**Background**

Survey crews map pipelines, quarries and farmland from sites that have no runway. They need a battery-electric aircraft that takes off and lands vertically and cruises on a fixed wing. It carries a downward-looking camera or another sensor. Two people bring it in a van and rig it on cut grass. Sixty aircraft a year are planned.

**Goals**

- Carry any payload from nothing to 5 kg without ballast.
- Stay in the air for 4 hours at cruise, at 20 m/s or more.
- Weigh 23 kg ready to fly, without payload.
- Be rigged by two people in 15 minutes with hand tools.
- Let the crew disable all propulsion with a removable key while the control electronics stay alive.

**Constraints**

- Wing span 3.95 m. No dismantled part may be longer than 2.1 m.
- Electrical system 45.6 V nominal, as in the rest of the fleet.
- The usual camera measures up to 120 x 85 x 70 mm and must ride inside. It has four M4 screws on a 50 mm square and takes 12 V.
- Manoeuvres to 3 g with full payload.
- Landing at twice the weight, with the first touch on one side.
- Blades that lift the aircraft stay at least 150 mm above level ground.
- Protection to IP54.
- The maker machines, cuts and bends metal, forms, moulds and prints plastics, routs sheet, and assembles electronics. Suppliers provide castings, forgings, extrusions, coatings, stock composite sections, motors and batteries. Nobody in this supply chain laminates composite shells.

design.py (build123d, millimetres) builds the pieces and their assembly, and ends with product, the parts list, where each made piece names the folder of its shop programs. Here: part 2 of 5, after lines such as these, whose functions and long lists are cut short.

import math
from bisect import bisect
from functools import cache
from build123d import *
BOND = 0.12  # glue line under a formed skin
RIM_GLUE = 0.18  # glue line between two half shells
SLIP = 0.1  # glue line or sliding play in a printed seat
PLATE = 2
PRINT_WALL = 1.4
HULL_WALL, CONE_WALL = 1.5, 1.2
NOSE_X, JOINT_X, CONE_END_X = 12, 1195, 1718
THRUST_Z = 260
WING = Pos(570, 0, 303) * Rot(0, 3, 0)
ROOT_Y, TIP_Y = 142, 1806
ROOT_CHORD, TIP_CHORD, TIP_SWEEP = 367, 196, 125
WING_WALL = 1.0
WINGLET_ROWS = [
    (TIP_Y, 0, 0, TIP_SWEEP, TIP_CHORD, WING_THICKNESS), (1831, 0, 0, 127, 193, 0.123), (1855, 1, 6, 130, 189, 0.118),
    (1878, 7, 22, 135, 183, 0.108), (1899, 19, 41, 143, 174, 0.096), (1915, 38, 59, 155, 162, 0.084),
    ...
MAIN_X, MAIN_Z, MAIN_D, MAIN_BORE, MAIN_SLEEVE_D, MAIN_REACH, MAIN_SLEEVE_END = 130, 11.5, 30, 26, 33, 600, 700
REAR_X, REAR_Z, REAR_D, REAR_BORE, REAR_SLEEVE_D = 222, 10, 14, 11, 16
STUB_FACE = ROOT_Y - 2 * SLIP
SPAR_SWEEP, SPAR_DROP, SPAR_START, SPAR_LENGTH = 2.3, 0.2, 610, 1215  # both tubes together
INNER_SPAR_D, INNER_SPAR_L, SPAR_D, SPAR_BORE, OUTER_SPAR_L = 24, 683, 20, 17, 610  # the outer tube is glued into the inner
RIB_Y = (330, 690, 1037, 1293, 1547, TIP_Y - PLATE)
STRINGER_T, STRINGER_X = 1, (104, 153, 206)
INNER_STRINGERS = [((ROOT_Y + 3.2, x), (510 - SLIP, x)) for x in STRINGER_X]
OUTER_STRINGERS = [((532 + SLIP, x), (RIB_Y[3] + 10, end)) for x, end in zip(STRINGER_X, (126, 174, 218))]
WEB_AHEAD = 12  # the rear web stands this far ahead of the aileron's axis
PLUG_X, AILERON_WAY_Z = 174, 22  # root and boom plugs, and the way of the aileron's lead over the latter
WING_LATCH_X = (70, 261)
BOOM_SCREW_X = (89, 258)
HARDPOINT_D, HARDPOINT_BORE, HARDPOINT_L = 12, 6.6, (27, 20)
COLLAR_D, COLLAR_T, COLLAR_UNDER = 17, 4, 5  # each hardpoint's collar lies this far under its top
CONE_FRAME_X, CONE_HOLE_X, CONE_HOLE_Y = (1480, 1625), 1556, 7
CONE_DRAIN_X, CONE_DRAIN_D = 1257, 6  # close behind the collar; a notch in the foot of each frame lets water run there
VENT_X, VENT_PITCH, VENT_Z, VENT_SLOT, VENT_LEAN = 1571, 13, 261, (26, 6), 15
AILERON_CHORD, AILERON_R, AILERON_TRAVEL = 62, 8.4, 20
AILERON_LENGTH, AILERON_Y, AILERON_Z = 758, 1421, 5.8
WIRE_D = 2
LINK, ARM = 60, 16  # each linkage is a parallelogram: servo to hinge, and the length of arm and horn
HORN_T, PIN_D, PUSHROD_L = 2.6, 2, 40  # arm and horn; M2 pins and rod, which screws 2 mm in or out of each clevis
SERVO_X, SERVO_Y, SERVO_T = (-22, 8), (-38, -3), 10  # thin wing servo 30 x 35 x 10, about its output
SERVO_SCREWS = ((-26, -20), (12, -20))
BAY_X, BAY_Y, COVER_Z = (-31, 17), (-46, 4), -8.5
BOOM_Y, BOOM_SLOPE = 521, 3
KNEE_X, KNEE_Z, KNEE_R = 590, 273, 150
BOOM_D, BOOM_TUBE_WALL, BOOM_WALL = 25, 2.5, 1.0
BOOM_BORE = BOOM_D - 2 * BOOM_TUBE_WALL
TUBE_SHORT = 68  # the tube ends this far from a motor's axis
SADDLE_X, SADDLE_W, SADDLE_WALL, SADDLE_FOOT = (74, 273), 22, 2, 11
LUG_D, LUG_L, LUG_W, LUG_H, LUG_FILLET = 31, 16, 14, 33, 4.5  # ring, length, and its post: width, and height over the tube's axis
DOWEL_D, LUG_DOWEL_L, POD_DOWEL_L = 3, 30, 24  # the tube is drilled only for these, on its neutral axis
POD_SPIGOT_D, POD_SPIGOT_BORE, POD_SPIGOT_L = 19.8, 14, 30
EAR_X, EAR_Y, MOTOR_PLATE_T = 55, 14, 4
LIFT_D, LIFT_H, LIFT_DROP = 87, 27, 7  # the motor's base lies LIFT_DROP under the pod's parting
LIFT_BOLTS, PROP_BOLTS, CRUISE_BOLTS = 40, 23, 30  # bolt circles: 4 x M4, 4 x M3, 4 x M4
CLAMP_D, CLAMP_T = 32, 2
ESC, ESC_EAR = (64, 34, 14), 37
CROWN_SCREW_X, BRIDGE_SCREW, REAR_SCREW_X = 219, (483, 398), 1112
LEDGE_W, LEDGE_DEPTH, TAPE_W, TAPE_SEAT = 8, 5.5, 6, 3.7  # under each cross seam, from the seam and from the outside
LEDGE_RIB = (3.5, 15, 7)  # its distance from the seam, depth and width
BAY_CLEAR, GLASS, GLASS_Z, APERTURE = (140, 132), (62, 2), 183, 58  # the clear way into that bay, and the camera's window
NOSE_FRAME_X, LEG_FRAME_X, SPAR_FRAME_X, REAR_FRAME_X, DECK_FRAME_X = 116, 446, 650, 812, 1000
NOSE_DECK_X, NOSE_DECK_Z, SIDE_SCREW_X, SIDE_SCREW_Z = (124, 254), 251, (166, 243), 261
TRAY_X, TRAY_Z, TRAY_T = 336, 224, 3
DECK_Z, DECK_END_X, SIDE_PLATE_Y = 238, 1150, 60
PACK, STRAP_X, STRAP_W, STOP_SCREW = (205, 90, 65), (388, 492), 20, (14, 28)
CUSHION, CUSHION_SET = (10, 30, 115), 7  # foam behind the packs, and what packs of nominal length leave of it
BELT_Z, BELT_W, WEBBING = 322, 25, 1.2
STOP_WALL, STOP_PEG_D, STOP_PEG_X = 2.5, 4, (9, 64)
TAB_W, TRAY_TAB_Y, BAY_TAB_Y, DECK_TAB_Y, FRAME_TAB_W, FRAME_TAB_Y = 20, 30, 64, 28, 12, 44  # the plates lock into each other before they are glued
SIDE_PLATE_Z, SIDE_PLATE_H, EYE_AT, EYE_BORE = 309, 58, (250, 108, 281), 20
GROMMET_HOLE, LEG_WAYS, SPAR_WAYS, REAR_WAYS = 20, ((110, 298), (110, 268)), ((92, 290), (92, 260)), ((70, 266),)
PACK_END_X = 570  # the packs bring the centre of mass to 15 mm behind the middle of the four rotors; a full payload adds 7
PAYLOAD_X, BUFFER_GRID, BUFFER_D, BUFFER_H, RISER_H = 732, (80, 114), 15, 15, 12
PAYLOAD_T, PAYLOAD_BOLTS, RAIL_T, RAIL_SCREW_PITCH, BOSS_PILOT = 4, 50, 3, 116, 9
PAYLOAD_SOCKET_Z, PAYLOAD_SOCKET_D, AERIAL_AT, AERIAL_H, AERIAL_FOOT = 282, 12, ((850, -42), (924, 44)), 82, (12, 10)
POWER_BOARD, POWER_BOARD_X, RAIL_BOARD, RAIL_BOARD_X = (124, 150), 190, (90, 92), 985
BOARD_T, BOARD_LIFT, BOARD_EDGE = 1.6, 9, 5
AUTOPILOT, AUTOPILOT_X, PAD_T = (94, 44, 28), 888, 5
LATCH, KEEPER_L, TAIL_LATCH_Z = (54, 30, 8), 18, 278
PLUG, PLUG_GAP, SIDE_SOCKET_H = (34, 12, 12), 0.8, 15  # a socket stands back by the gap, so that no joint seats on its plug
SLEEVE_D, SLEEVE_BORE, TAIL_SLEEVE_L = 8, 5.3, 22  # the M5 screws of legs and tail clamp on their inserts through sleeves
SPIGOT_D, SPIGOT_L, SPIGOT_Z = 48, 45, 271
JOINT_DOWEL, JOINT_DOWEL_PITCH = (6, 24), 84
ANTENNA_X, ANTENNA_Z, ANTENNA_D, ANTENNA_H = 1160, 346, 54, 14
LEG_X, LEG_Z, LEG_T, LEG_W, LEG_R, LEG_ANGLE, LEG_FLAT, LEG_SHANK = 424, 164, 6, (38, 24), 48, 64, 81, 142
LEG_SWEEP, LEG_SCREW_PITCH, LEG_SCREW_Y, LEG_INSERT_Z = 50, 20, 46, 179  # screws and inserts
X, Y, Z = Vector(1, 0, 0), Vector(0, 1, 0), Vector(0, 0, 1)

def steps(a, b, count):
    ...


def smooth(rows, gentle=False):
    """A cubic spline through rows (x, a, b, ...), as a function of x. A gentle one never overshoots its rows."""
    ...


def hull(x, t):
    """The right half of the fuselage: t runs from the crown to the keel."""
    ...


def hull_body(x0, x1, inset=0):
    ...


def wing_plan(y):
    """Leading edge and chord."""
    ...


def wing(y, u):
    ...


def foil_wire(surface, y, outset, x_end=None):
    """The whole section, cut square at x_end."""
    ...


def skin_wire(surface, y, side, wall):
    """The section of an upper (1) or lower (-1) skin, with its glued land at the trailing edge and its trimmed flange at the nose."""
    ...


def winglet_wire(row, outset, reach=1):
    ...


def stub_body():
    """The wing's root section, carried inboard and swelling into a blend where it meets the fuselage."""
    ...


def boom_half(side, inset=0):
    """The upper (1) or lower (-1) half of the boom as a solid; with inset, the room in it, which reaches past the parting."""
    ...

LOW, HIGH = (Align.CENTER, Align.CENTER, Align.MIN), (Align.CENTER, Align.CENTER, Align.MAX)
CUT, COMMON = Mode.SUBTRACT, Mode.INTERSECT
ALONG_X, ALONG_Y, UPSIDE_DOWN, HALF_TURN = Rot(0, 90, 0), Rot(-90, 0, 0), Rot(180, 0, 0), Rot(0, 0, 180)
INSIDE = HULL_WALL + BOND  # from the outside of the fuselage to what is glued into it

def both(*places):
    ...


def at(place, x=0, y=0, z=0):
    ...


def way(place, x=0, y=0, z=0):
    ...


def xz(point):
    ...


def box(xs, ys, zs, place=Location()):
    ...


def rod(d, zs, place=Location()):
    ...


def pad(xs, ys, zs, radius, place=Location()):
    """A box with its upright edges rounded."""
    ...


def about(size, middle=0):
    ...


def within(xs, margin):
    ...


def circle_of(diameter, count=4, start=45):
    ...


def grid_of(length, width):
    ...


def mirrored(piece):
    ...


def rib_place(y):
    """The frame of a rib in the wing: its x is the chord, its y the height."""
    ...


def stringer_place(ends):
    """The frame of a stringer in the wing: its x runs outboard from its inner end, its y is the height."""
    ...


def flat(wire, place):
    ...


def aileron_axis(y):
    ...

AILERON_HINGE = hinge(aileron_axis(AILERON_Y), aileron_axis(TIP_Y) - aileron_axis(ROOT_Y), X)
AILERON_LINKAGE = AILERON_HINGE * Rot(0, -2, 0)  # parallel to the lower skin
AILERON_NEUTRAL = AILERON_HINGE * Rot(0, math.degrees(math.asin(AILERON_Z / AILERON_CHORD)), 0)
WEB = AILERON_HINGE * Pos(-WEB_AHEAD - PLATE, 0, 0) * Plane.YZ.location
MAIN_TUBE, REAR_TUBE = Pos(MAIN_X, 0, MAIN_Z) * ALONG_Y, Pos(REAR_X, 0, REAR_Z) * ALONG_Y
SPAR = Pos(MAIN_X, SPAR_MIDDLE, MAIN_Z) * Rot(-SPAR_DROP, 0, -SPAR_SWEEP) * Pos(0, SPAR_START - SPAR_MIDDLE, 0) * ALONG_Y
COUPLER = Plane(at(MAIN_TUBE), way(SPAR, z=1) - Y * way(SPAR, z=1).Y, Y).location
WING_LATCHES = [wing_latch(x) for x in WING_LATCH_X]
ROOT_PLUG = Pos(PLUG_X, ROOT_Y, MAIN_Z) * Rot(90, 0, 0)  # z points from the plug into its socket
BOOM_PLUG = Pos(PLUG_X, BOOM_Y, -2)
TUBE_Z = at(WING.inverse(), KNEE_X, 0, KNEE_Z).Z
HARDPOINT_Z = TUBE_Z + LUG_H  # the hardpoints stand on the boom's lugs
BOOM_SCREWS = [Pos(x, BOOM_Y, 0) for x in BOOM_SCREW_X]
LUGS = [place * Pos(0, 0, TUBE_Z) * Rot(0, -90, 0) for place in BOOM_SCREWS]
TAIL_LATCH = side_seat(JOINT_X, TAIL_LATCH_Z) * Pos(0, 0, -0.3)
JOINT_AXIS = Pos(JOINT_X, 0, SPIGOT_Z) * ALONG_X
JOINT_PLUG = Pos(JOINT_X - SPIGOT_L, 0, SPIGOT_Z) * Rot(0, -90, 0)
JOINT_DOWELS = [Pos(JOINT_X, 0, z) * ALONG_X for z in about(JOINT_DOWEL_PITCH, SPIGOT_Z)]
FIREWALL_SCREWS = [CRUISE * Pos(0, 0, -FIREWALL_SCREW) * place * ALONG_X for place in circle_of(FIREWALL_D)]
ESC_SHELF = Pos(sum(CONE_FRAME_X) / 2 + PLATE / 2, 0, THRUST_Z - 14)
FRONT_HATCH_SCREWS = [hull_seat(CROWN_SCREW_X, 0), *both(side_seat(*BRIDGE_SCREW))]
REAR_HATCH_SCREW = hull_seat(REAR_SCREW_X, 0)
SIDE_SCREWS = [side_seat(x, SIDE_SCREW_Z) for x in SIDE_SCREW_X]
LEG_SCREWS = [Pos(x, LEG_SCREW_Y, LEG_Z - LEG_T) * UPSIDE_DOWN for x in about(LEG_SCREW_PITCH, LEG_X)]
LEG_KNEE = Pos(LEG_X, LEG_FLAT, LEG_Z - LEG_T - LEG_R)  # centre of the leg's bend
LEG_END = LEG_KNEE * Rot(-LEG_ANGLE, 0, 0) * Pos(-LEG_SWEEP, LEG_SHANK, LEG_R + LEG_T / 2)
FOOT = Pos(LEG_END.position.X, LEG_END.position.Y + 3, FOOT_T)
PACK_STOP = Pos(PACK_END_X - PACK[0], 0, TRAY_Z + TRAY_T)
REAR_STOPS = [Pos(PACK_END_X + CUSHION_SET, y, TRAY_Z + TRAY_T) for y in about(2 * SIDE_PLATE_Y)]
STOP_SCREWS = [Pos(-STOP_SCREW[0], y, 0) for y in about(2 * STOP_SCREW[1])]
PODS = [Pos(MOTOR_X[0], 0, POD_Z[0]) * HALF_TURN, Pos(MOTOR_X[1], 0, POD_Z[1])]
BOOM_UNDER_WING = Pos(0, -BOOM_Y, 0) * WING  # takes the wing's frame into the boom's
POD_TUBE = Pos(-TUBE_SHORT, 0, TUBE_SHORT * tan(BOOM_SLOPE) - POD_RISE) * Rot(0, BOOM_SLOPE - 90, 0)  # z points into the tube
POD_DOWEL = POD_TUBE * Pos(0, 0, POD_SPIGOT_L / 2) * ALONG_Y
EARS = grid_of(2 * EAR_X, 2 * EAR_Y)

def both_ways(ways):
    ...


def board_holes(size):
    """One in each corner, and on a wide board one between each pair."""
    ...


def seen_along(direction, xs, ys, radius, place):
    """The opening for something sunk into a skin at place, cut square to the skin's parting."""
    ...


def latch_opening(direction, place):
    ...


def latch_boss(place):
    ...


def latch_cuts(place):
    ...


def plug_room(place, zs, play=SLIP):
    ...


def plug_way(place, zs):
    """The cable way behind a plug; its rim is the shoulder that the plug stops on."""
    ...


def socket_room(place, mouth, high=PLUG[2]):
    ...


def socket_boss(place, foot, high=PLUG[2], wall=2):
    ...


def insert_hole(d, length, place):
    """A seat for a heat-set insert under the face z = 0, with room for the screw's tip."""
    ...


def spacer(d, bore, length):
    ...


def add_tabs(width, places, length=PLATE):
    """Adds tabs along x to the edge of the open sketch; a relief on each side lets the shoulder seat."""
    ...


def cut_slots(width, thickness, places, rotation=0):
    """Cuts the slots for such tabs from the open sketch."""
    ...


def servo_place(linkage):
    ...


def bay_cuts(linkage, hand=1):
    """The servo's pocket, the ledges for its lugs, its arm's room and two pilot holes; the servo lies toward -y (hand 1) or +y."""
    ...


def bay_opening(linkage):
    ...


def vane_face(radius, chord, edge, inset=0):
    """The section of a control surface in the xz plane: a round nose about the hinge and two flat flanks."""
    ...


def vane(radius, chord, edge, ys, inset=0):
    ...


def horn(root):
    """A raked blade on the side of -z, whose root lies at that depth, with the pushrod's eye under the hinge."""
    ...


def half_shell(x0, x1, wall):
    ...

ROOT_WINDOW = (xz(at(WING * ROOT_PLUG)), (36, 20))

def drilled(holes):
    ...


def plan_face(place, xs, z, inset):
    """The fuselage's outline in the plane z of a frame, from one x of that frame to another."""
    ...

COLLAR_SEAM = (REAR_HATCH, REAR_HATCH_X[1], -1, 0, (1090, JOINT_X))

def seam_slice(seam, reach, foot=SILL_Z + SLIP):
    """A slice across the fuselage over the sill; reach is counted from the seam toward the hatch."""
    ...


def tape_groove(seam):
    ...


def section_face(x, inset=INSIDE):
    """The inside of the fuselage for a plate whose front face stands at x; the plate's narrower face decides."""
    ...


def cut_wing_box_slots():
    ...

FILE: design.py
def make_rear_frame():
    with BuildPart() as part:
        with BuildSketch():
            add(section_face(REAR_FRAME_X))
            with Locations(*both_ways([(31, 306)])):
                RectangleRounded(38, 92, 14, mode=CUT)
            with Locations((0, PAYLOAD_SOCKET_Z)):
                Circle(PAYLOAD_SOCKET_D / 2 + SLIP, mode=CUT)
            cut_slots(TAB_W, PLATE, both_ways([(DECK_TAB_Y, DECK_Z + PLATE / 2)]))
            cut_wing_box_slots()
            with Locations((0, 212)):
                SlotOverall(80, 26, mode=CUT)
            with Locations(*both_ways(REAR_WAYS)):
                Circle(GROMMET_HOLE / 2, mode=CUT)
        extrude(amount=PLATE)
    return part.part


def make_deck_frame():
    with BuildPart() as part:
        with BuildSketch():
            add(section_face(DECK_FRAME_X))
            with Locations((0, DECK_Z)):
                Rectangle(300, 200, align=LOW[1:], mode=CUT)
            with Locations((0, 219)):
                SlotOverall(56, 20, mode=CUT)
            add_tabs(FRAME_TAB_W, [Pos(y, DECK_Z) * Rot(0, 0, 90) for y in about(2 * FRAME_TAB_Y)])
        extrude(amount=PLATE)
    return part.part


WING_BOX_X = (SPAR_FRAME_X + PLATE, REAR_FRAME_X)


def make_side_plate():
    """A cheek of the wing box: both joiner sleeves are glued into it."""
    with BuildPart() as part:
        with BuildSketch():
            with Locations((WING_BOX_X[0], SIDE_PLATE_Z)):
                Rectangle(WING_BOX_X[1] - WING_BOX_X[0], SIDE_PLATE_H, align=(Align.MIN, Align.CENTER))
            add_tabs(TAB_W, [(x, SIDE_PLATE_Z) for x in WING_BOX_X])
            for tube, d in ((MAIN_TUBE, MAIN_SLEEVE_D), (REAR_TUBE, REAR_SLEEVE_D)):
                with Locations(xz(at(WING * tube))):
                    Circle(d / 2 + SLIP, mode=CUT)
            with Locations((ROOT_WINDOW[0][0] + 5, SIDE_PLATE_Z)):
                RectangleRounded(42, 34, 8, mode=CUT)
        extrude(amount=TRAY_T)
    return part.part


def make_pack_tray():
    with BuildPart() as part:
        with BuildSketch():
            with Locations((TRAY_X, 0)):
                RectangleRounded(SPAR_FRAME_X - TRAY_X, 2 * PACK[1], 4, align=(Align.MIN, Align.CENTER))
            with Locations(*((x, y) for x in (384, 474, 536, 614) for y in (-62, -22, 22, 62))):
                SlotOverall(36, 24, mode=CUT)
            with Locations(Pos(at(PACK_STOP).X, 0)), Locations(*STOP_SCREWS):
                Circle(2.25, mode=CUT)
            with Locations(*(tuple(at(stop, x))[:2] for stop in REAR_STOPS for x in STOP_PEG_X)):
                Circle(STOP_PEG_D / 2 + SLIP, mode=CUT)
            add_tabs(TAB_W, [(SPAR_FRAME_X, y) for y in about(2 * TRAY_TAB_Y)])
            cut_slots(FRAME_TAB_W, PLATE, [(LEG_FRAME_X + PLATE / 2, y) for y in about(2 * FRAME_TAB_Y)], 90)
        extrude(amount=TRAY_T)
    return part.part


def make_pack_stop():
    """An angle screwed to the tray; its ramp wedges the lower packs back into the cushions as they drop behind it."""
    with BuildPart() as part:
        with BuildSketch(Plane.XZ):
            Polygon((-24, 0), (0, 0), (0, 16), (-3, 26), (-5, 26), (-4, 16), (-4, 4), (-24, 4), align=None)
        extrude(amount=55, both=True)
        with BuildSketch(*(Plane.XZ.offset(y) for y in (-55, -2, 51))):
            Polygon((-24, 4), (-3, 4), (-4, 24), align=None)
        extrude(amount=4)
        add([rod(4.5, (-1, 5), place) for place in STOP_SCREWS], mode=CUT)
    return part.part


def make_rear_stop():
    """A buttress from the spar frame that backs a lower and an upper pack. Two pegs place it on the tray, and the belt passes behind its face."""
    length, (_, width, height) = SPAR_FRAME_X - PACK_END_X - CUSHION_SET, CUSHION
    with BuildPart() as part:
        with BuildSketch(Plane.XZ):
            Rectangle(length, height, align=Align.MIN)
            with Locations((length / 2 + 4, 22), (length / 2 + 4, 58), (length / 2 + 4, 94)):
                RectangleRounded(length - 26, 28, 10, mode=CUT)
            with Locations((STOP_WALL, BELT_Z - TRAY_Z - TRAY_T)):
                Rectangle(4, BELT_W + 3, align=(Align.MIN, Align.CENTER), mode=CUT)
        extrude(amount=STOP_WALL / 2, both=True)
        add([box(xs, about(width), (0, height)) for xs in ((0, STOP_WALL), (length - STOP_WALL, length))])
        add([box((0, length), about(12), zs) for zs in ((0, 2), (height - 2, height))])
        add([rod(STOP_PEG_D, (-TRAY_T, 1), Pos(x, 0, 0)) for x in STOP_PEG_X])
        chamfer(part.faces().group_by(Axis.Z)[0].edges(), 0.5)
    return part.part


def make_stop_bar():
    """Glued under the tray; the pack stop's screws go into its inserts."""
    with BuildPart() as part:
        with BuildSketch(), Locations((-STOP_SCREW[0], 0)):
            SlotCenterToCenter(2 * STOP_SCREW[1], 13, rotation=90)
        extrude(amount=-8)
        add([cut for place in STOP_SCREWS for cut in insert_hole(4, 6, place)], mode=CUT)
    return part.part


def make_leg_mount():
    """Glued into the belly under the tray: a post over each of the bow's seats, with its inserts, and a web between them."""
    xs = (LEG_X - 21, LEG_FRAME_X - SLIP)
    with BuildPart() as part:
        add(hull_body(380, 470, INSIDE))
        add(box(xs, about(2 * LEG_SCREW_Y + 26), (100, TRAY_Z)), mode=COMMON)
        add([pad((xs[0] - 5, xs[1] - 3), about(2 * LEG_SCREW_Y - 22), (LEG_INSERT_Z - 3, TRAY_Z - 3), 4),
             *(pad((xs[0] - 5, xs[1] - 3), about(18, y), (LEG_INSERT_Z + 14, TRAY_Z - 3), 4) for y in about(2 * LEG_SCREW_Y))], mode=CUT)
        for place in both(*LEG_SCREWS):
            seat = place * Pos(0, 0, LEG_Z - LEG_T - LEG_INSERT_Z)
            add([*insert_hole(5, 8, seat), rod(SLEEVE_D + 0.6, (0, 15), seat)], mode=CUT)
    return part.part


def make_leg_pad():
    """Flat below for the bow, hollowed above to the belly. It ends just outside the screws, so that the bow flexes without prying them."""
    with BuildPart() as part:
        add(pad(about(LEG_W[0] + 4, LEG_X), about(2 * LEG_SCREW_Y + 16), (LEG_Z, LEG_Z + 22), 6))
        add(hull_body(380, 470, -BOND / 2), mode=CUT)
        add([rod(SLEEVE_D + 2 * SLIP, (-40, 0), place) for place in both(*LEG_SCREWS)], mode=CUT)
    return part.part


def make_leg_sleeve():
    return spacer(SLEEVE_D, SLEEVE_BORE, LEG_INSERT_Z - LEG_Z)


def make_leg_bow():
    root, tip = LEG_W
    shank = LEG_KNEE * Rot(-LEG_ANGLE, 0, 0) * Pos(0, 0, LEG_R)
    with BuildPart() as part:
        add(box(about(root, LEG_X), (0, LEG_FLAT), (LEG_Z - LEG_T, LEG_Z)))
        revolve(part.faces().sort_by(Axis.Y)[-1], Axis(LEG_KNEE.position, -X), LEG_ANGLE)
        with BuildSketch(Plane(shank)):
            Polygon((-root / 2, 0), (root / 2, 0), (tip / 2 - LEG_SWEEP, LEG_SHANK), (-tip / 2 - LEG_SWEEP, LEG_SHANK), align=None)
        extrude(amount=LEG_T)
        add([rod(5.5, (-10, 1), place) for place in LEG_SCREWS], mode=CUT)
        mirror(about=Plane.XZ)
    return part.part


@cache
def make_shoe_right():
    with BuildPart() as part:
        add(pad(about(LEG_W[1] + 9, 2), about(LEG_T + 3.5), (-12, 14), 3, LEG_END * Rot(90, 0, 0) * UPSIDE_DOWN))
        add(pad(about(LEG_W[1] + 2), about(13), (0, 3), 4, FOOT))
        add(box(about(80), about(80), (-20, 0), FOOT), mode=CUT)
        slope = LEG_SWEEP / LEG_SHANK
        corners = [(-LEG_W[1] / 2 - 0.2, SLIP), (LEG_W[1] / 2 + 0.2, SLIP), (LEG_W[1] / 2 + 1.4 + 20 * slope, -20), (-LEG_W[1] / 2 - 1.4 + 20 * slope, -20)]
        with BuildSketch(Plane(LEG_END)):
            Polygon(*corners[::-1], align=None)
        extrude(amount=LEG_T / 2 + 0.15, both=True, mode=CUT)
    return part.part


def make_shoe_left():
    return mirrored(make_shoe_right())


def make_nose_deck():
    with BuildPart() as part:
        with BuildSketch():
            add(plan_face(Location(), NOSE_DECK_X, NOSE_DECK_Z, INSIDE + 1))
            with Locations((POWER_BOARD_X, 0)):
                RectangleRounded(POWER_BOARD[0] - 26, POWER_BOARD[1] - 30, 10, mode=CUT)
        extrude(amount=PLATE)
    return part.part


@cache
def make_deck_rail_right():
    """Glued on the nose deck; two screws through the fuselage's side hold it. Its open eye keeps the harness out of the packs' way."""
    xs, zs, eye = (SIDE_SCREW_X[0] - 10, SIDE_SCREW_X[1] + 10), (NOSE_DECK_Z + PLATE, SIDE_SCREW_Z + 6), Pos(*EYE_AT)
    with BuildPart() as part:
        add(hull_body(130, 280, INSIDE - 0.1))
        add(box(xs, (70, 150), zs), mode=COMMON)
        add(hull_body(130, 280, INSIDE + 10), mode=CUT)
        add([rod(EYE_BORE + 6, about(5), eye * ALONG_X), box(about(5), (2, 11), (-20, -6), eye)])
        add([rod(EYE_BORE, about(6), eye * ALONG_X), box(about(6), about(6), (0, 20), eye), *(rod(2.3, (-14, 0), place) for place in SIDE_SCREWS)], mode=CUT)
    return part.part


def make_deck_rail_left():
    return mirrored(make_deck_rail_right())


def make_hatch_post():
    """A portal over the power board that takes the front hatch's crown screw."""
    seat, foot, half = FRONT_HATCH_SCREWS[0] * Pos(0, 0, -INSIDE), NOSE_DECK_Z + PLATE, POWER_BOARD[1] / 2 + 4
    top = at(seat).Z - 7
    with BuildPart() as part:
        with BuildSketch(Plane.YZ.offset(CROWN_SCREW_X - 2)):
            Polygon((half + 16, foot), (half + 16, foot + 3), (half + 7, foot + 8), (half + 7, foot + 58), (10, top), (0, top),
                    (0, top - 12), (half, foot + 53), (half, foot), align=None)
            mirror(about=Plane.YZ)
        extrude(amount=8)
        add(rod(11, (-15, 0), seat))
        add(insert_hole(4, 6, seat), mode=CUT)
    return part.part


def make_payload_deck():
    """The payload's mount rises through its cross-shaped window and is screwed to it from below."""
    with BuildPart() as part:
        with BuildSketch():
            add(plan_face(Location(), WING_BOX_X, DECK_Z, INSIDE))
            add_tabs(TAB_W, [(x, y) for x in WING_BOX_X for y in about(2 * BAY_TAB_Y)])
            with Locations((PAYLOAD_X, 0)):
                RectangleRounded(BAY_CLEAR[0], BUFFER_GRID[1] - BUFFER_D, 6, mode=CUT)
                RectangleRounded(BUFFER_GRID[0] + BUFFER_D + 4, BUFFER_GRID[1] + BUFFER_D + 4, 9, mode=CUT)
                with GridLocations(RAIL_SCREW_PITCH, BUFFER_GRID[1], 2, 2):
                    Circle(BOSS_PILOT / 2 + SLIP, mode=CUT)
        extrude(amount=PLATE)
    return part.part


def make_payload_boss():
    """Its pilot is glued into the deck and takes an insert; the payload hangs on its flange. The deck's underside is z = 0."""
    with BuildPart() as part:
        Cylinder(BOSS_PILOT / 2, 9, align=HIGH)
        with Locations((0, 0, -PLATE)):
            Cylinder(7, 3, align=HIGH)
        add(insert_hole(4, 6, Location()), mode=CUT)
    return part.part


def make_payload_rail():
    """Two buffers stand on it. With the plate and the camera, both rails come out through the belly as one unit."""
    with BuildPart() as part:
        with BuildSketch():
            SlotCenterToCenter(RAIL_SCREW_PITCH, BUFFER_D)
            with Locations(*((x, 0) for pitch in (RAIL_SCREW_PITCH, BUFFER_GRID[0]) for x in about(pitch))):
                Circle(2.25, mode=CUT)
        extrude(amount=RAIL_T)
    return part.part


def make_payload_plate():
    """It stands on four buffers. The camera, up to 135 x 97 x 78 under the cover, is screwed on the bench to its four M4 holes on a 50 mm square;
    a larger unit hangs out through the belly with the cover off."""
    with BuildPart() as part:
        with BuildSketch():
            RectangleRounded(PAYLOAD_BOLTS + 16, PAYLOAD_BOLTS + 16, 8)
            for corner in grid_of(*BUFFER_GRID)[:2]:
                SlotCenterPoint((0, 0), tuple(at(corner))[:2], BUFFER_D)
            Circle(19, mode=CUT)
            with GridLocations(*BUFFER_GRID, 2, 2):
                Circle(2.25, mode=CUT)
        extrude(amount=PAYLOAD_T)
        with GridLocations(PAYLOAD_BOLTS, PAYLOAD_BOLTS, 2, 2):
            Hole(2)
    return part.part


def make_avionics_deck():
    with BuildPart() as part:
        with BuildSketch():
            add(plan_face(Location(), (REAR_FRAME_X + PLATE, DECK_END_X), DECK_Z, INSIDE))
            with Locations((RAIL_BOARD_X, 0)):
                RectangleRounded(RAIL_BOARD[0] - 26, RAIL_BOARD[1] - 26, 8, mode=CUT)
            with Locations((1126, 0)):
                SlotOverall(52, 28, rotation=90, mode=CUT)
            with Locations(*AERIAL_AT):
                Circle(2.25, mode=CUT)
            add_tabs(TAB_W, [(REAR_FRAME_X + PLATE, y) for y in about(2 * DECK_TAB_Y)])
            cut_slots(FRAME_TAB_W, PLATE, [(DECK_FRAME_X + PLATE / 2, y) for y in about(2 * FRAME_TAB_Y)], 90)
        extrude(amount=PLATE)
    return part.part


def board_carrier(size, thickness):
    """A frame glued to a deck, with a boss under each screw of its board."""
    with BuildPart() as part:
        with BuildSketch():
            RectangleRounded(*size, 4)
            RectangleRounded(size[0] - 21, size[1] - 21, 4, mode=CUT)
        extrude(amount=thickness)
        with Locations(*board_holes(size)):
            Cylinder(3.5, BOARD_LIFT, align=LOW)
            Cylinder(1.15, BOARD_LIFT, align=LOW, mode=CUT)
    return part.part


def make_power_carrier():
    return board_carrier(POWER_BOARD, PLATE)


def make_rail_carrier():
    return board_carrier(RAIL_BOARD, BOARD_LIFT / 2)


def bare_board(size):
    with BuildPart() as part:
        with BuildSketch():
            RectangleRounded(*size, 3)
            with Locations(*board_holes(size)):
                Circle(1.6, mode=CUT)
        extrude(amount=BOARD_T)
    return part.part


def make_power_board():
    return bare_board(POWER_BOARD)


def make_rail_board():
    return bare_board(RAIL_BOARD)


def make_autopilot_pad():
    with BuildPart() as part:
        with BuildSketch():
            RectangleRounded(AUTOPILOT[0] - 4, AUTOPILOT[1] - 2, 4)
            SlotOverall(AUTOPILOT[0] - 30, 18, mode=CUT)
        extrude(amount=PAD_T)
    return part.part


def make_joint_collar():
    """The fuselage's rear end, against whose face the latches draw the tail cone: a ribbed socket for its spigot, two reamed holes
    for its dowels, the latch keepers, and the rear hatch's boss and ledge."""
    end, floor, seat, latches = JOINT_X, -SPIGOT_L - 1, REAR_HATCH_SCREW * Pos(0, 0, -INSIDE), both(TAIL_LATCH)
    with BuildPart() as part:
        add(box((JOINT_X - SPIGOT_L + 2, end), about(140), (200, 350)))
        add(hull_body(1080, JOINT_X - 3, INSIDE + 1.8), mode=CUT)
        add([box((JOINT_X - SPIGOT_L + 2, end), about(3), (200, 350)), box((REAR_SCREW_X - 7, JOINT_X - 20), about(24), (at(seat).Z - 15, 360))])
        add([latch_boss(place) for place in latches])
        add([seam_slice(COLLAR_SEAM, (-LEDGE_RIB[0] - 10, reach)) - hull_body(*COLLAR_SEAM[-1], depth)
             for reach, depth in ((LEDGE_W, LEDGE_DEPTH), (-LEDGE_RIB[0], LEDGE_RIB[1]))])
        add(hull_body(*COLLAR_SEAM[-1], INSIDE), mode=COMMON)
        add([rod(SPIGOT_D + 5.5, (floor - 2, -1), JOINT_AXIS), socket_boss(JOINT_PLUG, 2), *(rod(13, (-16, -1), place) for place in JOINT_DOWELS)])
        add([rod(SPIGOT_D + 0.5, (floor, 1), JOINT_AXIS), *(rod(JOINT_DOWEL[0] + 0.05, (-20, 1), place) for place in JOINT_DOWELS)], mode=CUT)
        add([socket_room(JOINT_PLUG, 1), plug_way(JOINT_PLUG, (0, 20))], mode=CUT)
        add([tape_groove(COLLAR_SEAM), *(cut for place in latches for cut in latch_cuts(place))], mode=CUT)
        add([*insert_hole(4, 6, seat * Pos(0, 0, -0.1)), rod(6, (ANTENNA_Z - 30, ANTENNA_Z), Pos(ANTENNA_X, CONE_HOLE_Y, 0))], mode=CUT)
    return part.part


def make_antenna_base():
    with BuildPart() as part:
        with Locations((ANTENNA_X, 0, ANTENNA_Z)):
            Cone(26, 19, 18, align=HIGH)
        add(hull_body(1110, JOINT_X + 20, -BOND), mode=CUT)
        add(rod(6, (ANTENNA_Z - 30, ANTENNA_Z + 1), Pos(ANTENNA_X, CONE_HOLE_Y, 0)), mode=CUT)
    return part.part


STUB = WING * Rot(0, 48, 0)  # its own frame lies on the diagonal of the sintering chamber


@cache
def make_wing_stub_right():
    """The fairing between fuselage and wing: it holds the sleeves' ends, the root socket and two latch keepers."""
    in_wing = STUB.inverse() * WING
    with BuildPart() as room:
        add(Solid.extrude(Face(foil_wire(wing, ROOT_Y, WING_WALL - PRINT_WALL - 0.5, ROOT_CHORD - 28)).moved(Pos(0, -3, 0)), Y * -100))
        add([latch_boss(place) for place in WING_LATCHES], mode=CUT)
        add([rod(MAIN_SLEEVE_D + 4, (30, STUB_FACE), MAIN_TUBE), rod(REAR_SLEEVE_D + 4, (30, STUB_FACE), REAR_TUBE),
             socket_boss(ROOT_PLUG, 0)], mode=CUT)
    with BuildPart() as part:
        add(in_wing * stub_body())
        add(in_wing * room.part, mode=CUT)
        add([rod(MAIN_SLEEVE_D + 2 * SLIP, (20, 150), in_wing * MAIN_TUBE), rod(REAR_SLEEVE_D + 2 * SLIP, (20, 150), in_wing * REAR_TUBE),
             socket_room(in_wing * ROOT_PLUG, 1), plug_way(in_wing * ROOT_PLUG, (0, 20))], mode=CUT)
        add([cut for place in WING_LATCHES for cut in latch_cuts(in_wing * place)], mode=CUT)
        add(STUB.inverse() * hull_body(500, 1020, -BOND), mode=CUT)
    return part.part


def make_wing_stub_left():
    return mirrored(make_wing_stub_right())


# ---------------------------------------------------------------- wing, in the wing's frame

AILERON_SPAN = about(AILERON_LENGTH)


def web_x(y):
    return aileron_axis(y).X - WEB_AHEAD - PLATE - SLIP


def wing_core(y0, y1, x_end, outset=-BOND):
    return Solid.make_loft([foil_wire(wing, y, outset, x_end) for y in (y0, y1)], ruled=True)


def wing_skin(side):
    skin = Solid.make_loft([skin_wire(wing, y, side, WING_WALL) for y in (ROOT_Y, TIP_Y)], ruled=True)
    return skin.split(Plane((0, 0, side * RIM_GLUE / 2), z_dir=Z * side))


def wing_openings(side):
    gap = pad((-5.5, 90), (AILERON_SPAN[0] - 2, 500), (-30, 40), 3.2, AILERON_HINGE)
    if side > 0:
        return [gap, *(rod(HARDPOINT_D + 0.6, (-30, 50), place) for place in BOOM_SCREWS), *(latch_opening(Z, place) for place in WING_LATCHES)]
    return [gap, bay_opening(AILERON_LINKAGE), plug_room(BOOM_PLUG, (-20, 10), 0.5),
            *(pad(about(LUG_L + 3), about(LUG_W + 3), (-30, 10), 3.2, place) for place in BOOM_SCREWS)]


@cache
def make_wing_upper_skin_right():
    with BuildPart() as part:
        add(wing_skin(1))
        add(wing_openings(1), mode=CUT)
    return part.part


@cache
def make_wing_lower_skin_right():
    with BuildPart() as part:
        add(wing_skin(-1))
        add(wing_openings(-1), mode=CUT)
    return part.part


def make_wing_upper_skin_left():
    return mirrored(make_wing_upper_skin_right())


def make_wing_lower_skin_left():
    return mirrored(make_wing_lower_skin_right())


# Ribs, webs, hardpoints and servo frames

@cache
def make_root_rib_right():
    """It closes the wing's root, and holds both sleeves, the root plug and two latches."""
    with BuildPart() as part:
        add(box((-5, ROOT_CHORD), (ROOT_Y, ROOT_Y + 3), (-30, 50)))
        add([latch_boss(place) for place in WING_LATCHES])
        add([box(about(5, x), (ROOT_Y, ROOT_Y + LATCH[0]), (-30, 20)) for x in WING_LATCH_X])
        add([rod(MAIN_SLEEVE_D + 5, (ROOT_Y, ROOT_Y + 24), MAIN_TUBE), rod(REAR_SLEEVE_D + 5, (ROOT_Y, ROOT_Y + 24), REAR_TUBE),
             plug_room(ROOT_PLUG, (-PLUG[2] - 2, -1), 2)])
        add(wing_core(ROOT_Y, ROOT_Y + 60, ROOT_CHORD - 22), mode=COMMON)
        add([rod(MAIN_SLEEVE_D + 2 * SLIP, (130, 200), MAIN_TUBE), rod(REAR_SLEEVE_D + 2 * SLIP, (130, 200), REAR_TUBE),
             plug_room(ROOT_PLUG, (-PLUG[2], 1)), plug_way(ROOT_PLUG, (-20, 0))], mode=CUT)
        add([cut for place in WING_LATCHES for cut in latch_cuts(place)], mode=CUT)
    return part.part


def make_root_rib_left():
    return mirrored(make_root_rib_right())


def lug_pocket(place):
    """The seat of a lug's post, which widens toward its mouth."""
    seat = box(about(LUG_L + 0.4), about(LUG_W + 0.4), (HARDPOINT_Z - 4, HARDPOINT_Z), place)
    return [seat, Solid.extrude_taper(seat.faces().sort_by(Axis.Z)[0], Z * -14, -3)]


@cache
def make_boom_rib_right():
    """It takes the boom's load into both sleeves. Each screw shuts it in between a hardpoint's collar above and the boom's lug below."""
    ys = about(26, BOOM_Y)
    with BuildPart() as part:
        add(box((0, 330), about(4, BOOM_Y), (-30, 50)))
        add([solid for place in BOOM_SCREWS for solid in (rod(COLLAR_D + 4, (-30, 50), place), box(about(LUG_L + 6), about(SADDLE_W), (-30, HARDPOINT_Z + 3), place))])
        add([box(about(MAIN_SLEEVE_D + 8, MAIN_X), ys, (-30, 50)), rod(REAR_SLEEVE_D + 6, (ys[0], BOOM_Y + 4), REAR_TUBE),
             box(BOOM_SCREW_X, about(SADDLE_W, BOOM_Y), (-30, -2)), socket_boss(BOOM_PLUG, -8, SIDE_SOCKET_H)])
        add(wing_core(*ys, web_x(BOOM_Y + 2)), mode=COMMON)
        add([rod(MAIN_SLEEVE_D + 2 * SLIP, (480, 560), MAIN_TUBE), rod(REAR_SLEEVE_D + 2 * SLIP, (480, BOOM_Y), REAR_TUBE)], mode=CUT)
        for place, length in zip(BOOM_SCREWS, HARDPOINT_L):
            add([*lug_pocket(place), rod(HARDPOINT_D + 2 * SLIP, (0, 50), place),
                 rod(COLLAR_D + 2 * SLIP, (HARDPOINT_Z + length - COLLAR_UNDER - COLLAR_T, 50), place)], mode=CUT)
        # The socket's leads rise with it through a window that is open below
        add([socket_room(BOOM_PLUG, 20, SIDE_SOCKET_H), box(about(PLUG[0] - 8), (-20, 0), (-20, SIDE_SOCKET_H), BOOM_PLUG),
             rod(8, (480, 560), Pos(PLUG_X + 3, 0, AILERON_WAY_Z) * ALONG_Y), rod(17, (480, 560), Pos(58, 0, 6) * ALONG_Y)], mode=CUT)
    return part.part


def make_boom_rib_left():
    return mirrored(make_boom_rib_right())


def spar_at(y):
    """Where the spar passes y: x and z."""
    along = way(SPAR, z=1)
    return xz(at(SPAR) + along * ((y - at(SPAR).Y) / along.Y))


def wing_z(x, y, side):
    """The inside of the upper (1) or lower (-1) skin, less the glue line."""
    edge, chord = wing_plan(y)
    return wing(y, side * math.sqrt((x - edge) / chord)).Z - side * BOND


def stringer_at(ends, y):
    """Where a stringer passes y: x, and the middle of its height."""
    (y0, x0), (y1, x1) = ends
    x = x0 + (x1 - x0) * (y - y0) / (y1 - y0)
    return x, (wing_z(x, y, 1) + wing_z(x, y, -1)) / 2


def crosses(ends, y):
    return ends[0][0] < y < ends[1][0]


WEB_TAB = 5

def rib(k):
    """Ribs 1 to 4 are halved with the stringers, which place and clock them. Ribs 3 and 6 end the aileron's gap and carry its wire;
    4 and 5 reach through the web to it, and 6 takes the web's tab."""
    y = RIB_Y[k - 1]
    middle, (edge, chord), axis = y + PLATE / 2, wing_plan(y), aileron_axis(y + PLATE / 2)
    end = edge + chord - 16 if k in (3, 6) else web_x(y + PLATE)
    laps = [stringer_at(ends, middle) for ends in (*INNER_STRINGERS, *OUTER_STRINGERS) if crosses(ends, middle)]
    nose = (edge + 0.09 * chord, laps[0][0] - 7 if laps else edge + 0.21 * chord)
    lead_way = (laps[1][0] + 6, laps[2][0] - 6) if laps else about(0.15 * chord, spar_at(middle)[0] + 40)
    with BuildPart() as part:
        with BuildSketch():
            add(flat(foil_wire(wing, y + PLATE, -BOND, end), rib_place(y)))
            if k in (4, 5):
                with Locations((axis.X + 4, axis.Z)):
                    RectangleRounded(40, 8, 3.9, align=(Align.MAX, Align.CENTER))
            if k >= 3:
                with Locations((axis.X, axis.Z)):
                    Circle(WIRE_D / 2 + 0.1, mode=CUT)
                with Locations(spar_at(middle)):
                    Circle((INNER_SPAR_D if k == 3 else SPAR_D) / 2 + 0.15, mode=CUT)
            else:
                with Locations((MAIN_X, MAIN_Z)):
                    Circle(MAIN_SLEEVE_D / 2 + SLIP, mode=CUT)
            if k == 1:
                with Locations((REAR_X, REAR_Z)):
                    Circle(REAR_SLEEVE_D / 2 + SLIP, mode=CUT)
            for x, z in laps:
                SlotCenterPoint((x, z + 20), (x, z), STRINGER_T + 0.3, mode=CUT)
            if k == 6:
                cut_slots(WEB_TAB, PLATE + 0.3, [(axis.X - WEB_AHEAD - PLATE / 2, axis.Z)], 90)
            else:
                with Locations((sum(lead_way) / 2, chord * 0.037)):
                    SlotOverall(lead_way[1] - lead_way[0], 0.065 * chord, mode=CUT)
            if k not in (4, 6):
                with Locations((sum(nose) / 2, chord * 0.026)):
                    SlotOverall(nose[1] - nose[0], 0.055 * chord, rotation=6, mode=CUT)
        extrude(amount=PLATE)
    return part.part


def make_rib_1():
    return rib(1)


def make_rib_2():
    return rib(2)


def make_rib_3():
    return rib(3)


def make_rib_4():
    return rib(4)


def make_rib_5():
    return rib(5)


def make_rib_6():
    return rib(6)


def web(y0, y1, lugs=()):
    """A strip of the rear web, drawn flat: its x runs along the hinge line."""
    def corner(y, side):
        return tuple(at(WEB.inverse(), web_x(y), y, wing_z(web_x(y) + PLATE * (side > 0) + SLIP, y, side)))[:2]

    ys = steps(y0, y1, 4)
    with BuildPart() as part:
        with BuildSketch():
            Polygon(*(corner(y, -1) for y in ys), *(corner(y, 1) for y in reversed(ys)), align=None)
            for y in lugs:
                with Locations((at(WEB.inverse(), web_x(y), y + PLATE / 2, 0).X, 0)):
                    SlotOverall(11.4, 3.2, rotation=90, mode=CUT)
            if lugs:
                add_tabs(WEB_TAB, [(corner(y1, 1)[0], 0)])
        extrude(amount=PLATE)
    return part.part


def make_inner_web():
    return web(ROOT_Y + 3.2, RIB_Y[2] - 0.2)


def make_outer_web():
    return web(RIB_Y[2] + PLATE + 0.15, RIB_Y[5] - 0.2, RIB_Y[3:5])


def stringer(ends):
    """It is glued to both skins, and dropped into the slots of the ribs that it crosses."""
    (y0, _), (y1, _) = ends
    here, ribs = stringer_place(ends).inverse(), [y + PLATE / 2 for y in RIB_Y if crosses(ends, y)]

    def middle(y):
        x, z = stringer_at(ends, y)
        return at(here, x, y, z)

    def rim_point(y, side):
        return middle(y).X, side * min(side * wing_z(x, y, side) for x in about(STRINGER_T, stringer_at(ends, y)[0]))

    ys, bays = steps(y0, y1, 6), [y0, *ribs, y1]
    with BuildPart() as part:
        with BuildSketch():
            Polygon(*(rim_point(y, -1) for y in ys), *(rim_point(y, 1) for y in reversed(ys)), align=None)
            for point in map(middle, ribs):
                SlotCenterPoint((point.X, point.Y - 20), (point.X, point.Y), PLATE + 0.3, mode=CUT)
            for a, b in zip(bays, bays[1:]):
                count = int((b - a) / 50)
                for y in (a + (b - a) * (k + 0.5) / count for k in range(count)):
                    with Locations(tuple(middle(y))[:2]):
                        SlotOverall((b - a) / count - 12, round(rim_point(y, 1)[1] - rim_point(y, -1)[1]) - 14, mode=CUT)
        extrude(amount=STRINGER_T)
    return part.part


def make_inner_stringer_1():
    return stringer(INNER_STRINGERS[0])


def make_inner_stringer_2():
    return stringer(INNER_STRINGERS[1])


def make_inner_stringer_3():
    return stringer(INNER_STRINGERS[2])


def make_outer_stringer_1():
    return stringer(OUTER_STRINGERS[0])


def make_outer_stringer_2():
    return stringer(OUTER_STRINGERS[1])


def make_outer_stringer_3():
    return stringer(OUTER_STRINGERS[2])


def make_spar_coupler():
    """A bush in the main sleeve's end; its slanted bore gives the spar its sweep, and it keeps the joiner in the middle."""
    with BuildPart() as part:
        add(rod(MAIN_D - SLIP, (MAIN_REACH + SLIP, MAIN_SLEEVE_END)))
        chamfer(part.edges().filter_by(GeomType.CIRCLE).sort_by(Axis.Z)[0], 1)
        add(rod(INNER_SPAR_D + 2 * SLIP, (0, 120), COUPLER.inverse() * SPAR), mode=CUT)
        add(rod(16, (MAIN_REACH, SPAR_START + 1)), mode=CUT)
    return part.part


def hardpoint(length):
    """The boom's screw clamps it on the lug, metal to metal; its collar lies in the rib, under the skin."""
    with BuildPart() as part:
        add(spacer(HARDPOINT_D, HARDPOINT_BORE, length))
        with Locations((0, 0, length - COLLAR_UNDER)):
            Cylinder(COLLAR_D / 2, COLLAR_T, align=HIGH)
        Hole(HARDPOINT_BORE / 2)
    return part.part


def make_front_hardpoint():
    return hardpoint(HARDPOINT_L[0])


def make_rear_hardpoint():
    return hardpoint(HARDPOINT_L[1])


@cache
def make_servo_frame_right():
    """It lies between the skins and against the rear web."""
    place, ys = servo_place(AILERON_LINKAGE), (AILERON_Y - 55, AILERON_Y + 12)
    with BuildPart() as part:
        add(box((BAY_X[0] - 3, BAY_X[1] + 3), (BAY_Y[0] - 3, BAY_Y[1] + 3), (-20, 7), place))
        add([box((BAY_X[0] - 3, LINK), about(3, y), (-20, 30), place) for y in (BAY_Y[0] - 1.5, BAY_Y[1] + 1.5)])
        add(wing_core(*ys, aileron_axis(AILERON_Y).X), mode=COMMON)
        add(box((-WEB_AHEAD - PLATE - SLIP, 50), about(200), (-30, 30), AILERON_HINGE), mode=CUT)
        add([*bay_cuts(AILERON_LINKAGE), rod(7, (BAY_Y[0] - 6, SERVO_Y[0]), place * Pos(-14, 0, 0) * ALONG_Y)], mode=CUT)
    return part.part


def make_servo_frame_left():
    return mirrored(make_servo_frame_right())


@cache
def make_servo_cover_right():
    """Its two posts press the servo's lugs onto their ledges; the arm stands through the slot."""
    with BuildPart() as part:
        add(pad((BAY_X[0] + 0.2, BAY_X[1] - 0.2), (BAY_Y[0] + 0.2, BAY_Y[1] - 0.2), (COVER_Z - 1.2, COVER_Z), 3))
        add([rod(7, (COVER_Z, -1), Pos(x, y, 0)) for x, y in SERVO_SCREWS])
        add([box((-10.5, 10.5), about(HORN_T + 1.4), (-20, 0)), *(rod(2.5, (-20, 0), Pos(x, y, 0)) for x, y in SERVO_SCREWS),
             *(rod(4.6, (-20, COVER_Z + 1), Pos(x, y, 0)) for x, y in SERVO_SCREWS)], mode=CUT)
    return part.part


def make_servo_cover_left():
    return mirrored(make_servo_cover_right())


def aileron_cells(play=0):
    """The hollows of the aileron's section: one in the nose, two behind the hinge's web."""
    with BuildSketch(Plane.XZ) as cells:
        add(Plane.XZ.location.inverse() * vane_face(AILERON_R, AILERON_CHORD, 2 * WING_WALL, 1 + play))
        with Locations((0, 0), (24, 0)):
            Rectangle(1 + 2 * play, 30, mode=CUT)
        Circle(2.2 + play, mode=CUT)
    return cells.sketch


AILERON_NOTCHES = [at(AILERON_HINGE.inverse(), *aileron_axis(y + PLATE / 2)).Y for y in RIB_Y[3:5]]
AILERON_NOTCH, AILERON_PEG_X = (round(AILERON_NOTCHES[1] - AILERON_NOTCHES[0]), 5, 6), 12


def make_aileron():
    pitch, width, depth = AILERON_NOTCH
    with BuildPart() as part:
        add(vane(AILERON_R, AILERON_CHORD, 2 * WING_WALL, within(AILERON_SPAN, 1)))
        extrude(aileron_cells(), amount=AILERON_LENGTH, both=True, mode=CUT)
        add(rod(WIRE_D + 0.25, about(2 * AILERON_LENGTH), ALONG_Y), mode=CUT)
        add([pad((-20, depth), about(width, y), (-20, 20), 2) for y in about(pitch)], mode=CUT)
        add(rod(3, (-12, 0), Pos(AILERON_PEG_X, 0, 0)), mode=CUT)
    return part.part


def make_aileron_cap():
    with BuildPart() as part:
        add(vane(AILERON_R, AILERON_CHORD, 2 * WING_WALL, (0, 1)))
        extrude(aileron_cells(SLIP), amount=5, dir=-Y)
        add(rod(WIRE_D + 0.25, (-2, 2), ALONG_Y), mode=CUT)
    return part.part


def make_aileron_horn():
    """Its foot is glued on the lower flank, and a peg places it."""
    with BuildPart() as part:
        add(AILERON_NEUTRAL.inverse() * AILERON_LINKAGE * horn(4))
        add(vane(AILERON_R + 1.6, AILERON_CHORD, 2 * WING_WALL + 3.2, about(16)) & box((4, 26), about(16), (-20, 0)))
        add(vane(AILERON_R + SLIP, AILERON_CHORD, 2 * WING_WALL + 2 * SLIP, about(20)), mode=CUT)
        add(rod(2.8, (-8, -4.5), Pos(AILERON_PEG_X, 0, 0)))
    return part.part


def wire(length):
    with BuildPart() as part:
        Cylinder(WIRE_D / 2, length, align=LOW)
    return part.part


AILERON_WIRE = (AILERON_SPAN[0] - 8, AILERON_SPAN[1] + 6)


def make_aileron_wire():
    return wire(AILERON_WIRE[1] - AILERON_WIRE[0])


@cache
def make_winglet_right():
    """Hollow, with a root wall that is glued to the tip rib and a socket for the spar's end."""
    between = smooth([(k, *row) for k, row in enumerate(WINGLET_ROWS)])
    rows = [between(k / 2) for k in range(2 * len(WINGLET_ROWS) - 1)]
    room = [(TIP_Y + 2, *rows[0][1:]), *rows[1:19]]
    with BuildPart() as hollow:
        add(Solid.make_loft([winglet_wire(row, WING_WALL - PRINT_WALL, 0.86) for row in room]))
        add(rod(SPAR_D + 3.4, (SPAR_LENGTH - 30, SPAR_LENGTH + 2), SPAR), mode=CUT)
    with BuildPart() as part:
        add(Solid.make_loft([winglet_wire(row, WING_WALL) for row in rows]))
        add(hollow.part, mode=CUT)
        add(rod(SPAR_D + 3 * SLIP, (SPAR_LENGTH - 40, SPAR_LENGTH + 0.5), SPAR), mode=CUT)
        add([rod(12, (TIP_Y - 1, TIP_Y + 4), Pos(x, 0, 7) * ALONG_Y) for x in (205, 226)], mode=CUT)
    return part.part


def make_winglet_left():
    return mirrored(make_winglet_right())


# ---------------------------------------------------------------- boom, about its own middle plane

POD_HOLE_D, POD_SLOT = LIFT_D + 4, (2 * EAR_X + 14, 2 * EAR_Y + 14)
TUBE_DOWELS = [*(BOOM_UNDER_WING * lug * ALONG_Y for lug in LUGS), *(pod * POD_DOWEL for pod in PODS)]


def boom_openings(side):
    """Above, the saddle's; below, each motor's, which runs out fore and aft for the plate's screws and for cooling air."""
    if side > 0:
        return [seen_along(Z, within(SADDLE_X, -1.5), about(SADDLE_W + 1, BOOM_Y), 7, BOOM_UNDER_WING * Pos(0, 0, TUBE_Z + 18))]
    return [rod(POD_HOLE_D, (-40, 5), pod) + pad(about(POD_SLOT[0]), about(POD_SLOT[1]), (-40, 5), 6, pod) for pod in PODS]


def boom_skin(side):
    with BuildPart() as part:
        add(boom_half(side))
        add(boom_half(side, BOOM_WALL), mode=CUT)
        add(boom_openings(side), mode=CUT)
    return part.part


def make_boom_upper_skin():
    return boom_skin(1)


def make_boom_lower_skin():
    return boom_skin(-1)


# Inside the boom

def make_boom_tube():
    ends = [at(pod * POD_TUBE) for pod in PODS]
    with BuildPart() as part:
        with BuildLine() as path:
            FilletPolyline(ends[0], (KNEE_X, 0, KNEE_Z), ends[1], radius=KNEE_R)
        with BuildSketch(Plane(PODS[0] * POD_TUBE)):
            Circle(BOOM_D / 2)
            Circle(BOOM_BORE / 2, mode=CUT)
        sweep(path=path.line)
        with Locations(*(pod * POD_TUBE for pod in PODS)):
            Cone(BOOM_BORE / 2 + 1, BOOM_BORE / 2, 1, align=LOW, mode=CUT)
        add([rod(DOWEL_D, (-20, 20), place) for place in TUBE_DOWELS], mode=CUT)
    return part.part


def lug_face(play=0):
    with BuildSketch() as face:
        Circle(LUG_D / 2 + play)
        Rectangle(LUG_H + play, LUG_W + 2 * play, align=(Align.MIN, Align.CENTER))
        chamfer(face.vertices().group_by(Axis.X)[-1], 1)
        fillet(face.vertices().filter_by(lambda v: 1 < v.X < LUG_D / 2), LUG_FILLET - play)
    return face.sketch


def make_boom_lug():
    """Glued round the tube and clocked by a dowel. Its post, along x, is tapped M6 and stands in a pocket of the boom rib."""
    with BuildPart() as part:
        extrude(lug_face(), amount=LUG_L / 2, both=True)
        Hole((BOOM_D + SLIP) / 2)
        chamfer(part.edges().filter_by(GeomType.CIRCLE).filter_by(lambda edge: edge.is_closed), 0.5)
        add([rod(6, (0, LUG_H), ALONG_X), rod(DOWEL_D, about(2 * LUG_D), ALONG_Y)], mode=CUT)
    return part.part


@cache
def make_saddle_right():
    """The fairing between tube and wing, in the wing's frame. It carries the boom's plug, whose leads run fore and aft and out under its walls."""
    inside, block = about(SADDLE_W - 2 * SADDLE_WALL, BOOM_Y), about(PLUG[0] + 6, PLUG_X)
    bays = ((BOOM_SCREW_X[0] + LUG_L / 2 + SADDLE_FOOT, block[0]), (block[1], BOOM_SCREW_X[1] - LUG_L / 2 - SADDLE_FOOT))
    with BuildPart() as part:
        add(pad(SADDLE_X, about(SADDLE_W, BOOM_Y), (TUBE_Z + 7, 0), 7))
        add(Solid.make_loft([foil_wire(wing, y, WING_WALL + 0.2) for y in about(40, BOOM_Y)], ruled=True), mode=CUT)
        add(rod(BOOM_D + SLIP, (0, 350), Pos(0, BOOM_Y, TUBE_Z) * ALONG_X), mode=CUT)
        for lug in LUGS:
            extrude(lug * lug_face(0.2), amount=LUG_L / 2 + 0.2, both=True, mode=CUT)
        add([plug_room(BOOM_PLUG, (-PLUG[2], 5)), box(within(block, -1), about(PLUG[1] + 2, BOOM_Y), (TUBE_Z + 16, 5))], mode=CUT)
        add([cut for xs in bays for cut in (box(xs, inside, (TUBE_Z, 5)), box(xs, about(40, BOOM_Y), (TUBE_Z, TUBE_Z + 15)))], mode=CUT)
        add([box(xs, about(40, BOOM_Y), (TUBE_Z, TUBE_Z + BOOM_D / 2 + 0.8)) for xs in zip(SADDLE_X, BOOM_SCREW_X)], mode=CUT)
    return part.part


def make_saddle_left():
    return mirrored(make_saddle_right())


POD_FLOOR = MOTOR_PLATE_T - LIFT_DROP  # the face that the motor plate is screwed against
POD_FRAME_H, POD_HEAD_X, POD_HEAD_Z, POD_CORNER = 12, -EAR_X - 6, (-11, 13), 4.5
POD_OUTLINE = [(-TUBE_SHORT - 2, 13), (-36, 31), (38, 31), (EAR_X + 5, 19)]
POD_WINDOW = [(5 - EAR_X, 17), (-35, 28), (37, 28), (EAR_X - 5, 20)]


def both_halves(corners):
    return [*((x, -y) for x, y in corners), *corners[::-1]]


def pod_plan():
    with BuildSketch() as plan:
        Polygon(*both_halves(POD_OUTLINE), align=None)
        with BuildSketch(mode=CUT) as window:
            Polygon(*both_halves(POD_WINDOW), align=None)
            fillet(window.vertices(), POD_CORNER)
            RectangleRounded(EAR_X + 2, 19, POD_CORNER, align=(Align.MIN, Align.CENTER))
    return plan.sketch


def make_pod_frame():
    """Its spigot is glued into the tube and clocked by a dowel; the controller and its plug stand in the window."""
    with BuildPart() as part:
        extrude(Pos(0, 0, POD_HEAD_Z[0]) * pod_plan(), amount=POD_HEAD_Z[1] - POD_HEAD_Z[0])
        add([box((POD_HEAD_X, 70), about(70), zs) for zs in ((-20, POD_FLOOR), (POD_FLOOR + POD_FRAME_H, 20))], mode=CUT)
        add(rod(60, (0, 10), POD_TUBE), mode=CUT)
        add(rod(POD_SPIGOT_D, (-1, POD_SPIGOT_L), POD_TUBE))
        tip, root = part.edges().filter_by(lambda edge: edge.is_closed).sort_by(Axis.X)
        chamfer(tip, 1)
        fillet(root, 1)
        add([rod(POD_SPIGOT_BORE, (2, POD_SPIGOT_L + 1), POD_TUBE), rod(DOWEL_D, about(40), POD_DOWEL), *(rod(3, POD_HEAD_Z, ear) for ear in EARS)], mode=CUT)
    return part.part


def make_motor_plate():
    """The motor hangs under it, and the controller lies on it and is cooled by it."""
    with BuildPart() as part:
        with BuildSketch():
            RectangleRounded(2 * EAR_X + 10, 2 * EAR_Y + 11, 5)
            Circle(30)
            Circle(8, mode=CUT)
            with GridLocations(2 * EAR_X - 16, 0, 2, 1):
                SlotOverall(24, 10, rotation=90, mode=CUT)
            with Locations(*EARS):
                Circle(1.7, mode=CUT)
        extrude(amount=MOTOR_PLATE_T)
        with Locations(Pos(0, 0, MOTOR_PLATE_T)):
            with Locations(*circle_of(LIFT_BOLTS)):
                CounterSinkHole(2.25, 4.5, counter_sink_angle=90)
            with GridLocations(2 * ESC_EAR, 0, 2, 1):
                Hole(1.5)
    return part.part


def make_clamp_plate():
    with BuildPart() as part:
        with BuildSketch():
            Circle(CLAMP_D / 2)
            Circle(5, mode=CUT)
            with Locations(*circle_of(PROP_BOLTS)):
                Circle(1.7, mode=CUT)
        extrude(amount=CLAMP_T)
    return part.part


# ---------------------------------------------------------------- tail cone, in the aircraft's frame

CONE_INSIDE = CONE_WALL + BOND
VENTS = [Pos(VENT_X + k * VENT_PITCH, 0, VENT_Z) * Rot(0, -VENT_LEAN, 0) for k in (-1, 0, 1)]
CONE_HOLES = [(7, Pos(CONE_HOLE_X, CONE_HOLE_Y, hull(CONE_HOLE_X, 0).Z)), (7, Pos(CONE_HOLE_X, CONE_HOLE_Y, hull(CONE_HOLE_X, 1).Z) * UPSIDE_DOWN),
              (CONE_DRAIN_D, Pos(CONE_DRAIN_X, CONE_HOLE_Y, hull(CONE_DRAIN_X, 1).Z) * UPSIDE_DOWN),
              *((7, place) for place in FIREWALL_SCREWS if at(place).Y > 0)]


def cone_openings():
    return [latch_opening(Y, TAIL_LATCH),
            *(pad(about(VENT_SLOT[1]), about(VENT_SLOT[0]), (-60, -10), VENT_SLOT[1] / 2 - 0.5, place * Plane.XZ.location) for place in VENTS)]


@cache
def make_cone_shell_right():
    with BuildPart() as part:
        add(half_shell(JOINT_X + SLIP, CONE_END_X, CONE_WALL))
        add([*cone_openings(), *drilled(CONE_HOLES)], mode=CUT)
    return part.part


def make_cone_shell_left():
    return mirrored(make_cone_shell_right())


def make_cone_collar():
    """The tail cone's front end: a spigot that guides the plug in its face, two ribs, and seats for two dowels and two latches."""
    latches, start = both(TAIL_LATCH), JOINT_X
    with BuildPart() as part:
        add(box((start, JOINT_X + 58), about(120), (200, 350)))
        add(hull_body(JOINT_X + 3, JOINT_X + 70, CONE_INSIDE + PRINT_WALL), mode=CUT)
        add([box((start, JOINT_X + 45), about(3), (200, 350)), *(latch_boss(place) for place in latches)])
        add(hull_body(start, JOINT_X + 66, CONE_INSIDE), mode=COMMON)
        with BuildPart():
            with Locations(JOINT_AXIS * Pos(0, 0, -SPIGOT_L)):
                Cylinder(SPIGOT_D / 2, SPIGOT_L + 1, align=LOW)
            chamfer(edges().filter_by(GeomType.CIRCLE).sort_by(Axis.X)[0], 1)
        add([rod(13, (1, 15), place) for place in JOINT_DOWELS])
        add([rod(JOINT_DOWEL[0] + SLIP, (-1, JOINT_DOWEL[1] / 2), place) for place in JOINT_DOWELS], mode=CUT)
        add(rod(SPIGOT_D - 6, (PLUG[2] + 2 - SPIGOT_L, 60), JOINT_AXIS), mode=CUT)
        add([plug_room(JOINT_PLUG, (-PLUG[2], 1)), plug_way(JOINT_PLUG, (-20, 0))], mode=CUT)
        add([cut for place in latches for cut in latch_cuts(place)], mode=CUT)
    return part.part


SHELF_W, SHELF_T, SHELF_TAB, SHELF_HEAD = 40, 3, 16, 43
SHELF_Z, RUDDER_WAY = at(ESC_SHELF).Z + SHELF_T / 2, (6, 237)


def make_front_cone_frame():
    with BuildPart() as part:
        with BuildSketch():
            add(section_face(CONE_FRAME_X[0], CONE_INSIDE))
            with Locations((0, THRUST_Z + 8)):
                RectangleRounded(36, 26, 10, mode=CUT)
            with Locations((0, SHELF_Z)):
                SlotOverall(SHELF_TAB + 3.6, SHELF_T + 0.25, mode=CUT)
            with Locations(RUDDER_WAY):
                Circle(4, mode=CUT)
            with Locations((0, hull(CONE_FRAME_X[0], 1).Z)):
                Circle(CONE_DRAIN_D, mode=CUT)
        extrude(amount=PLATE)
    return part.part
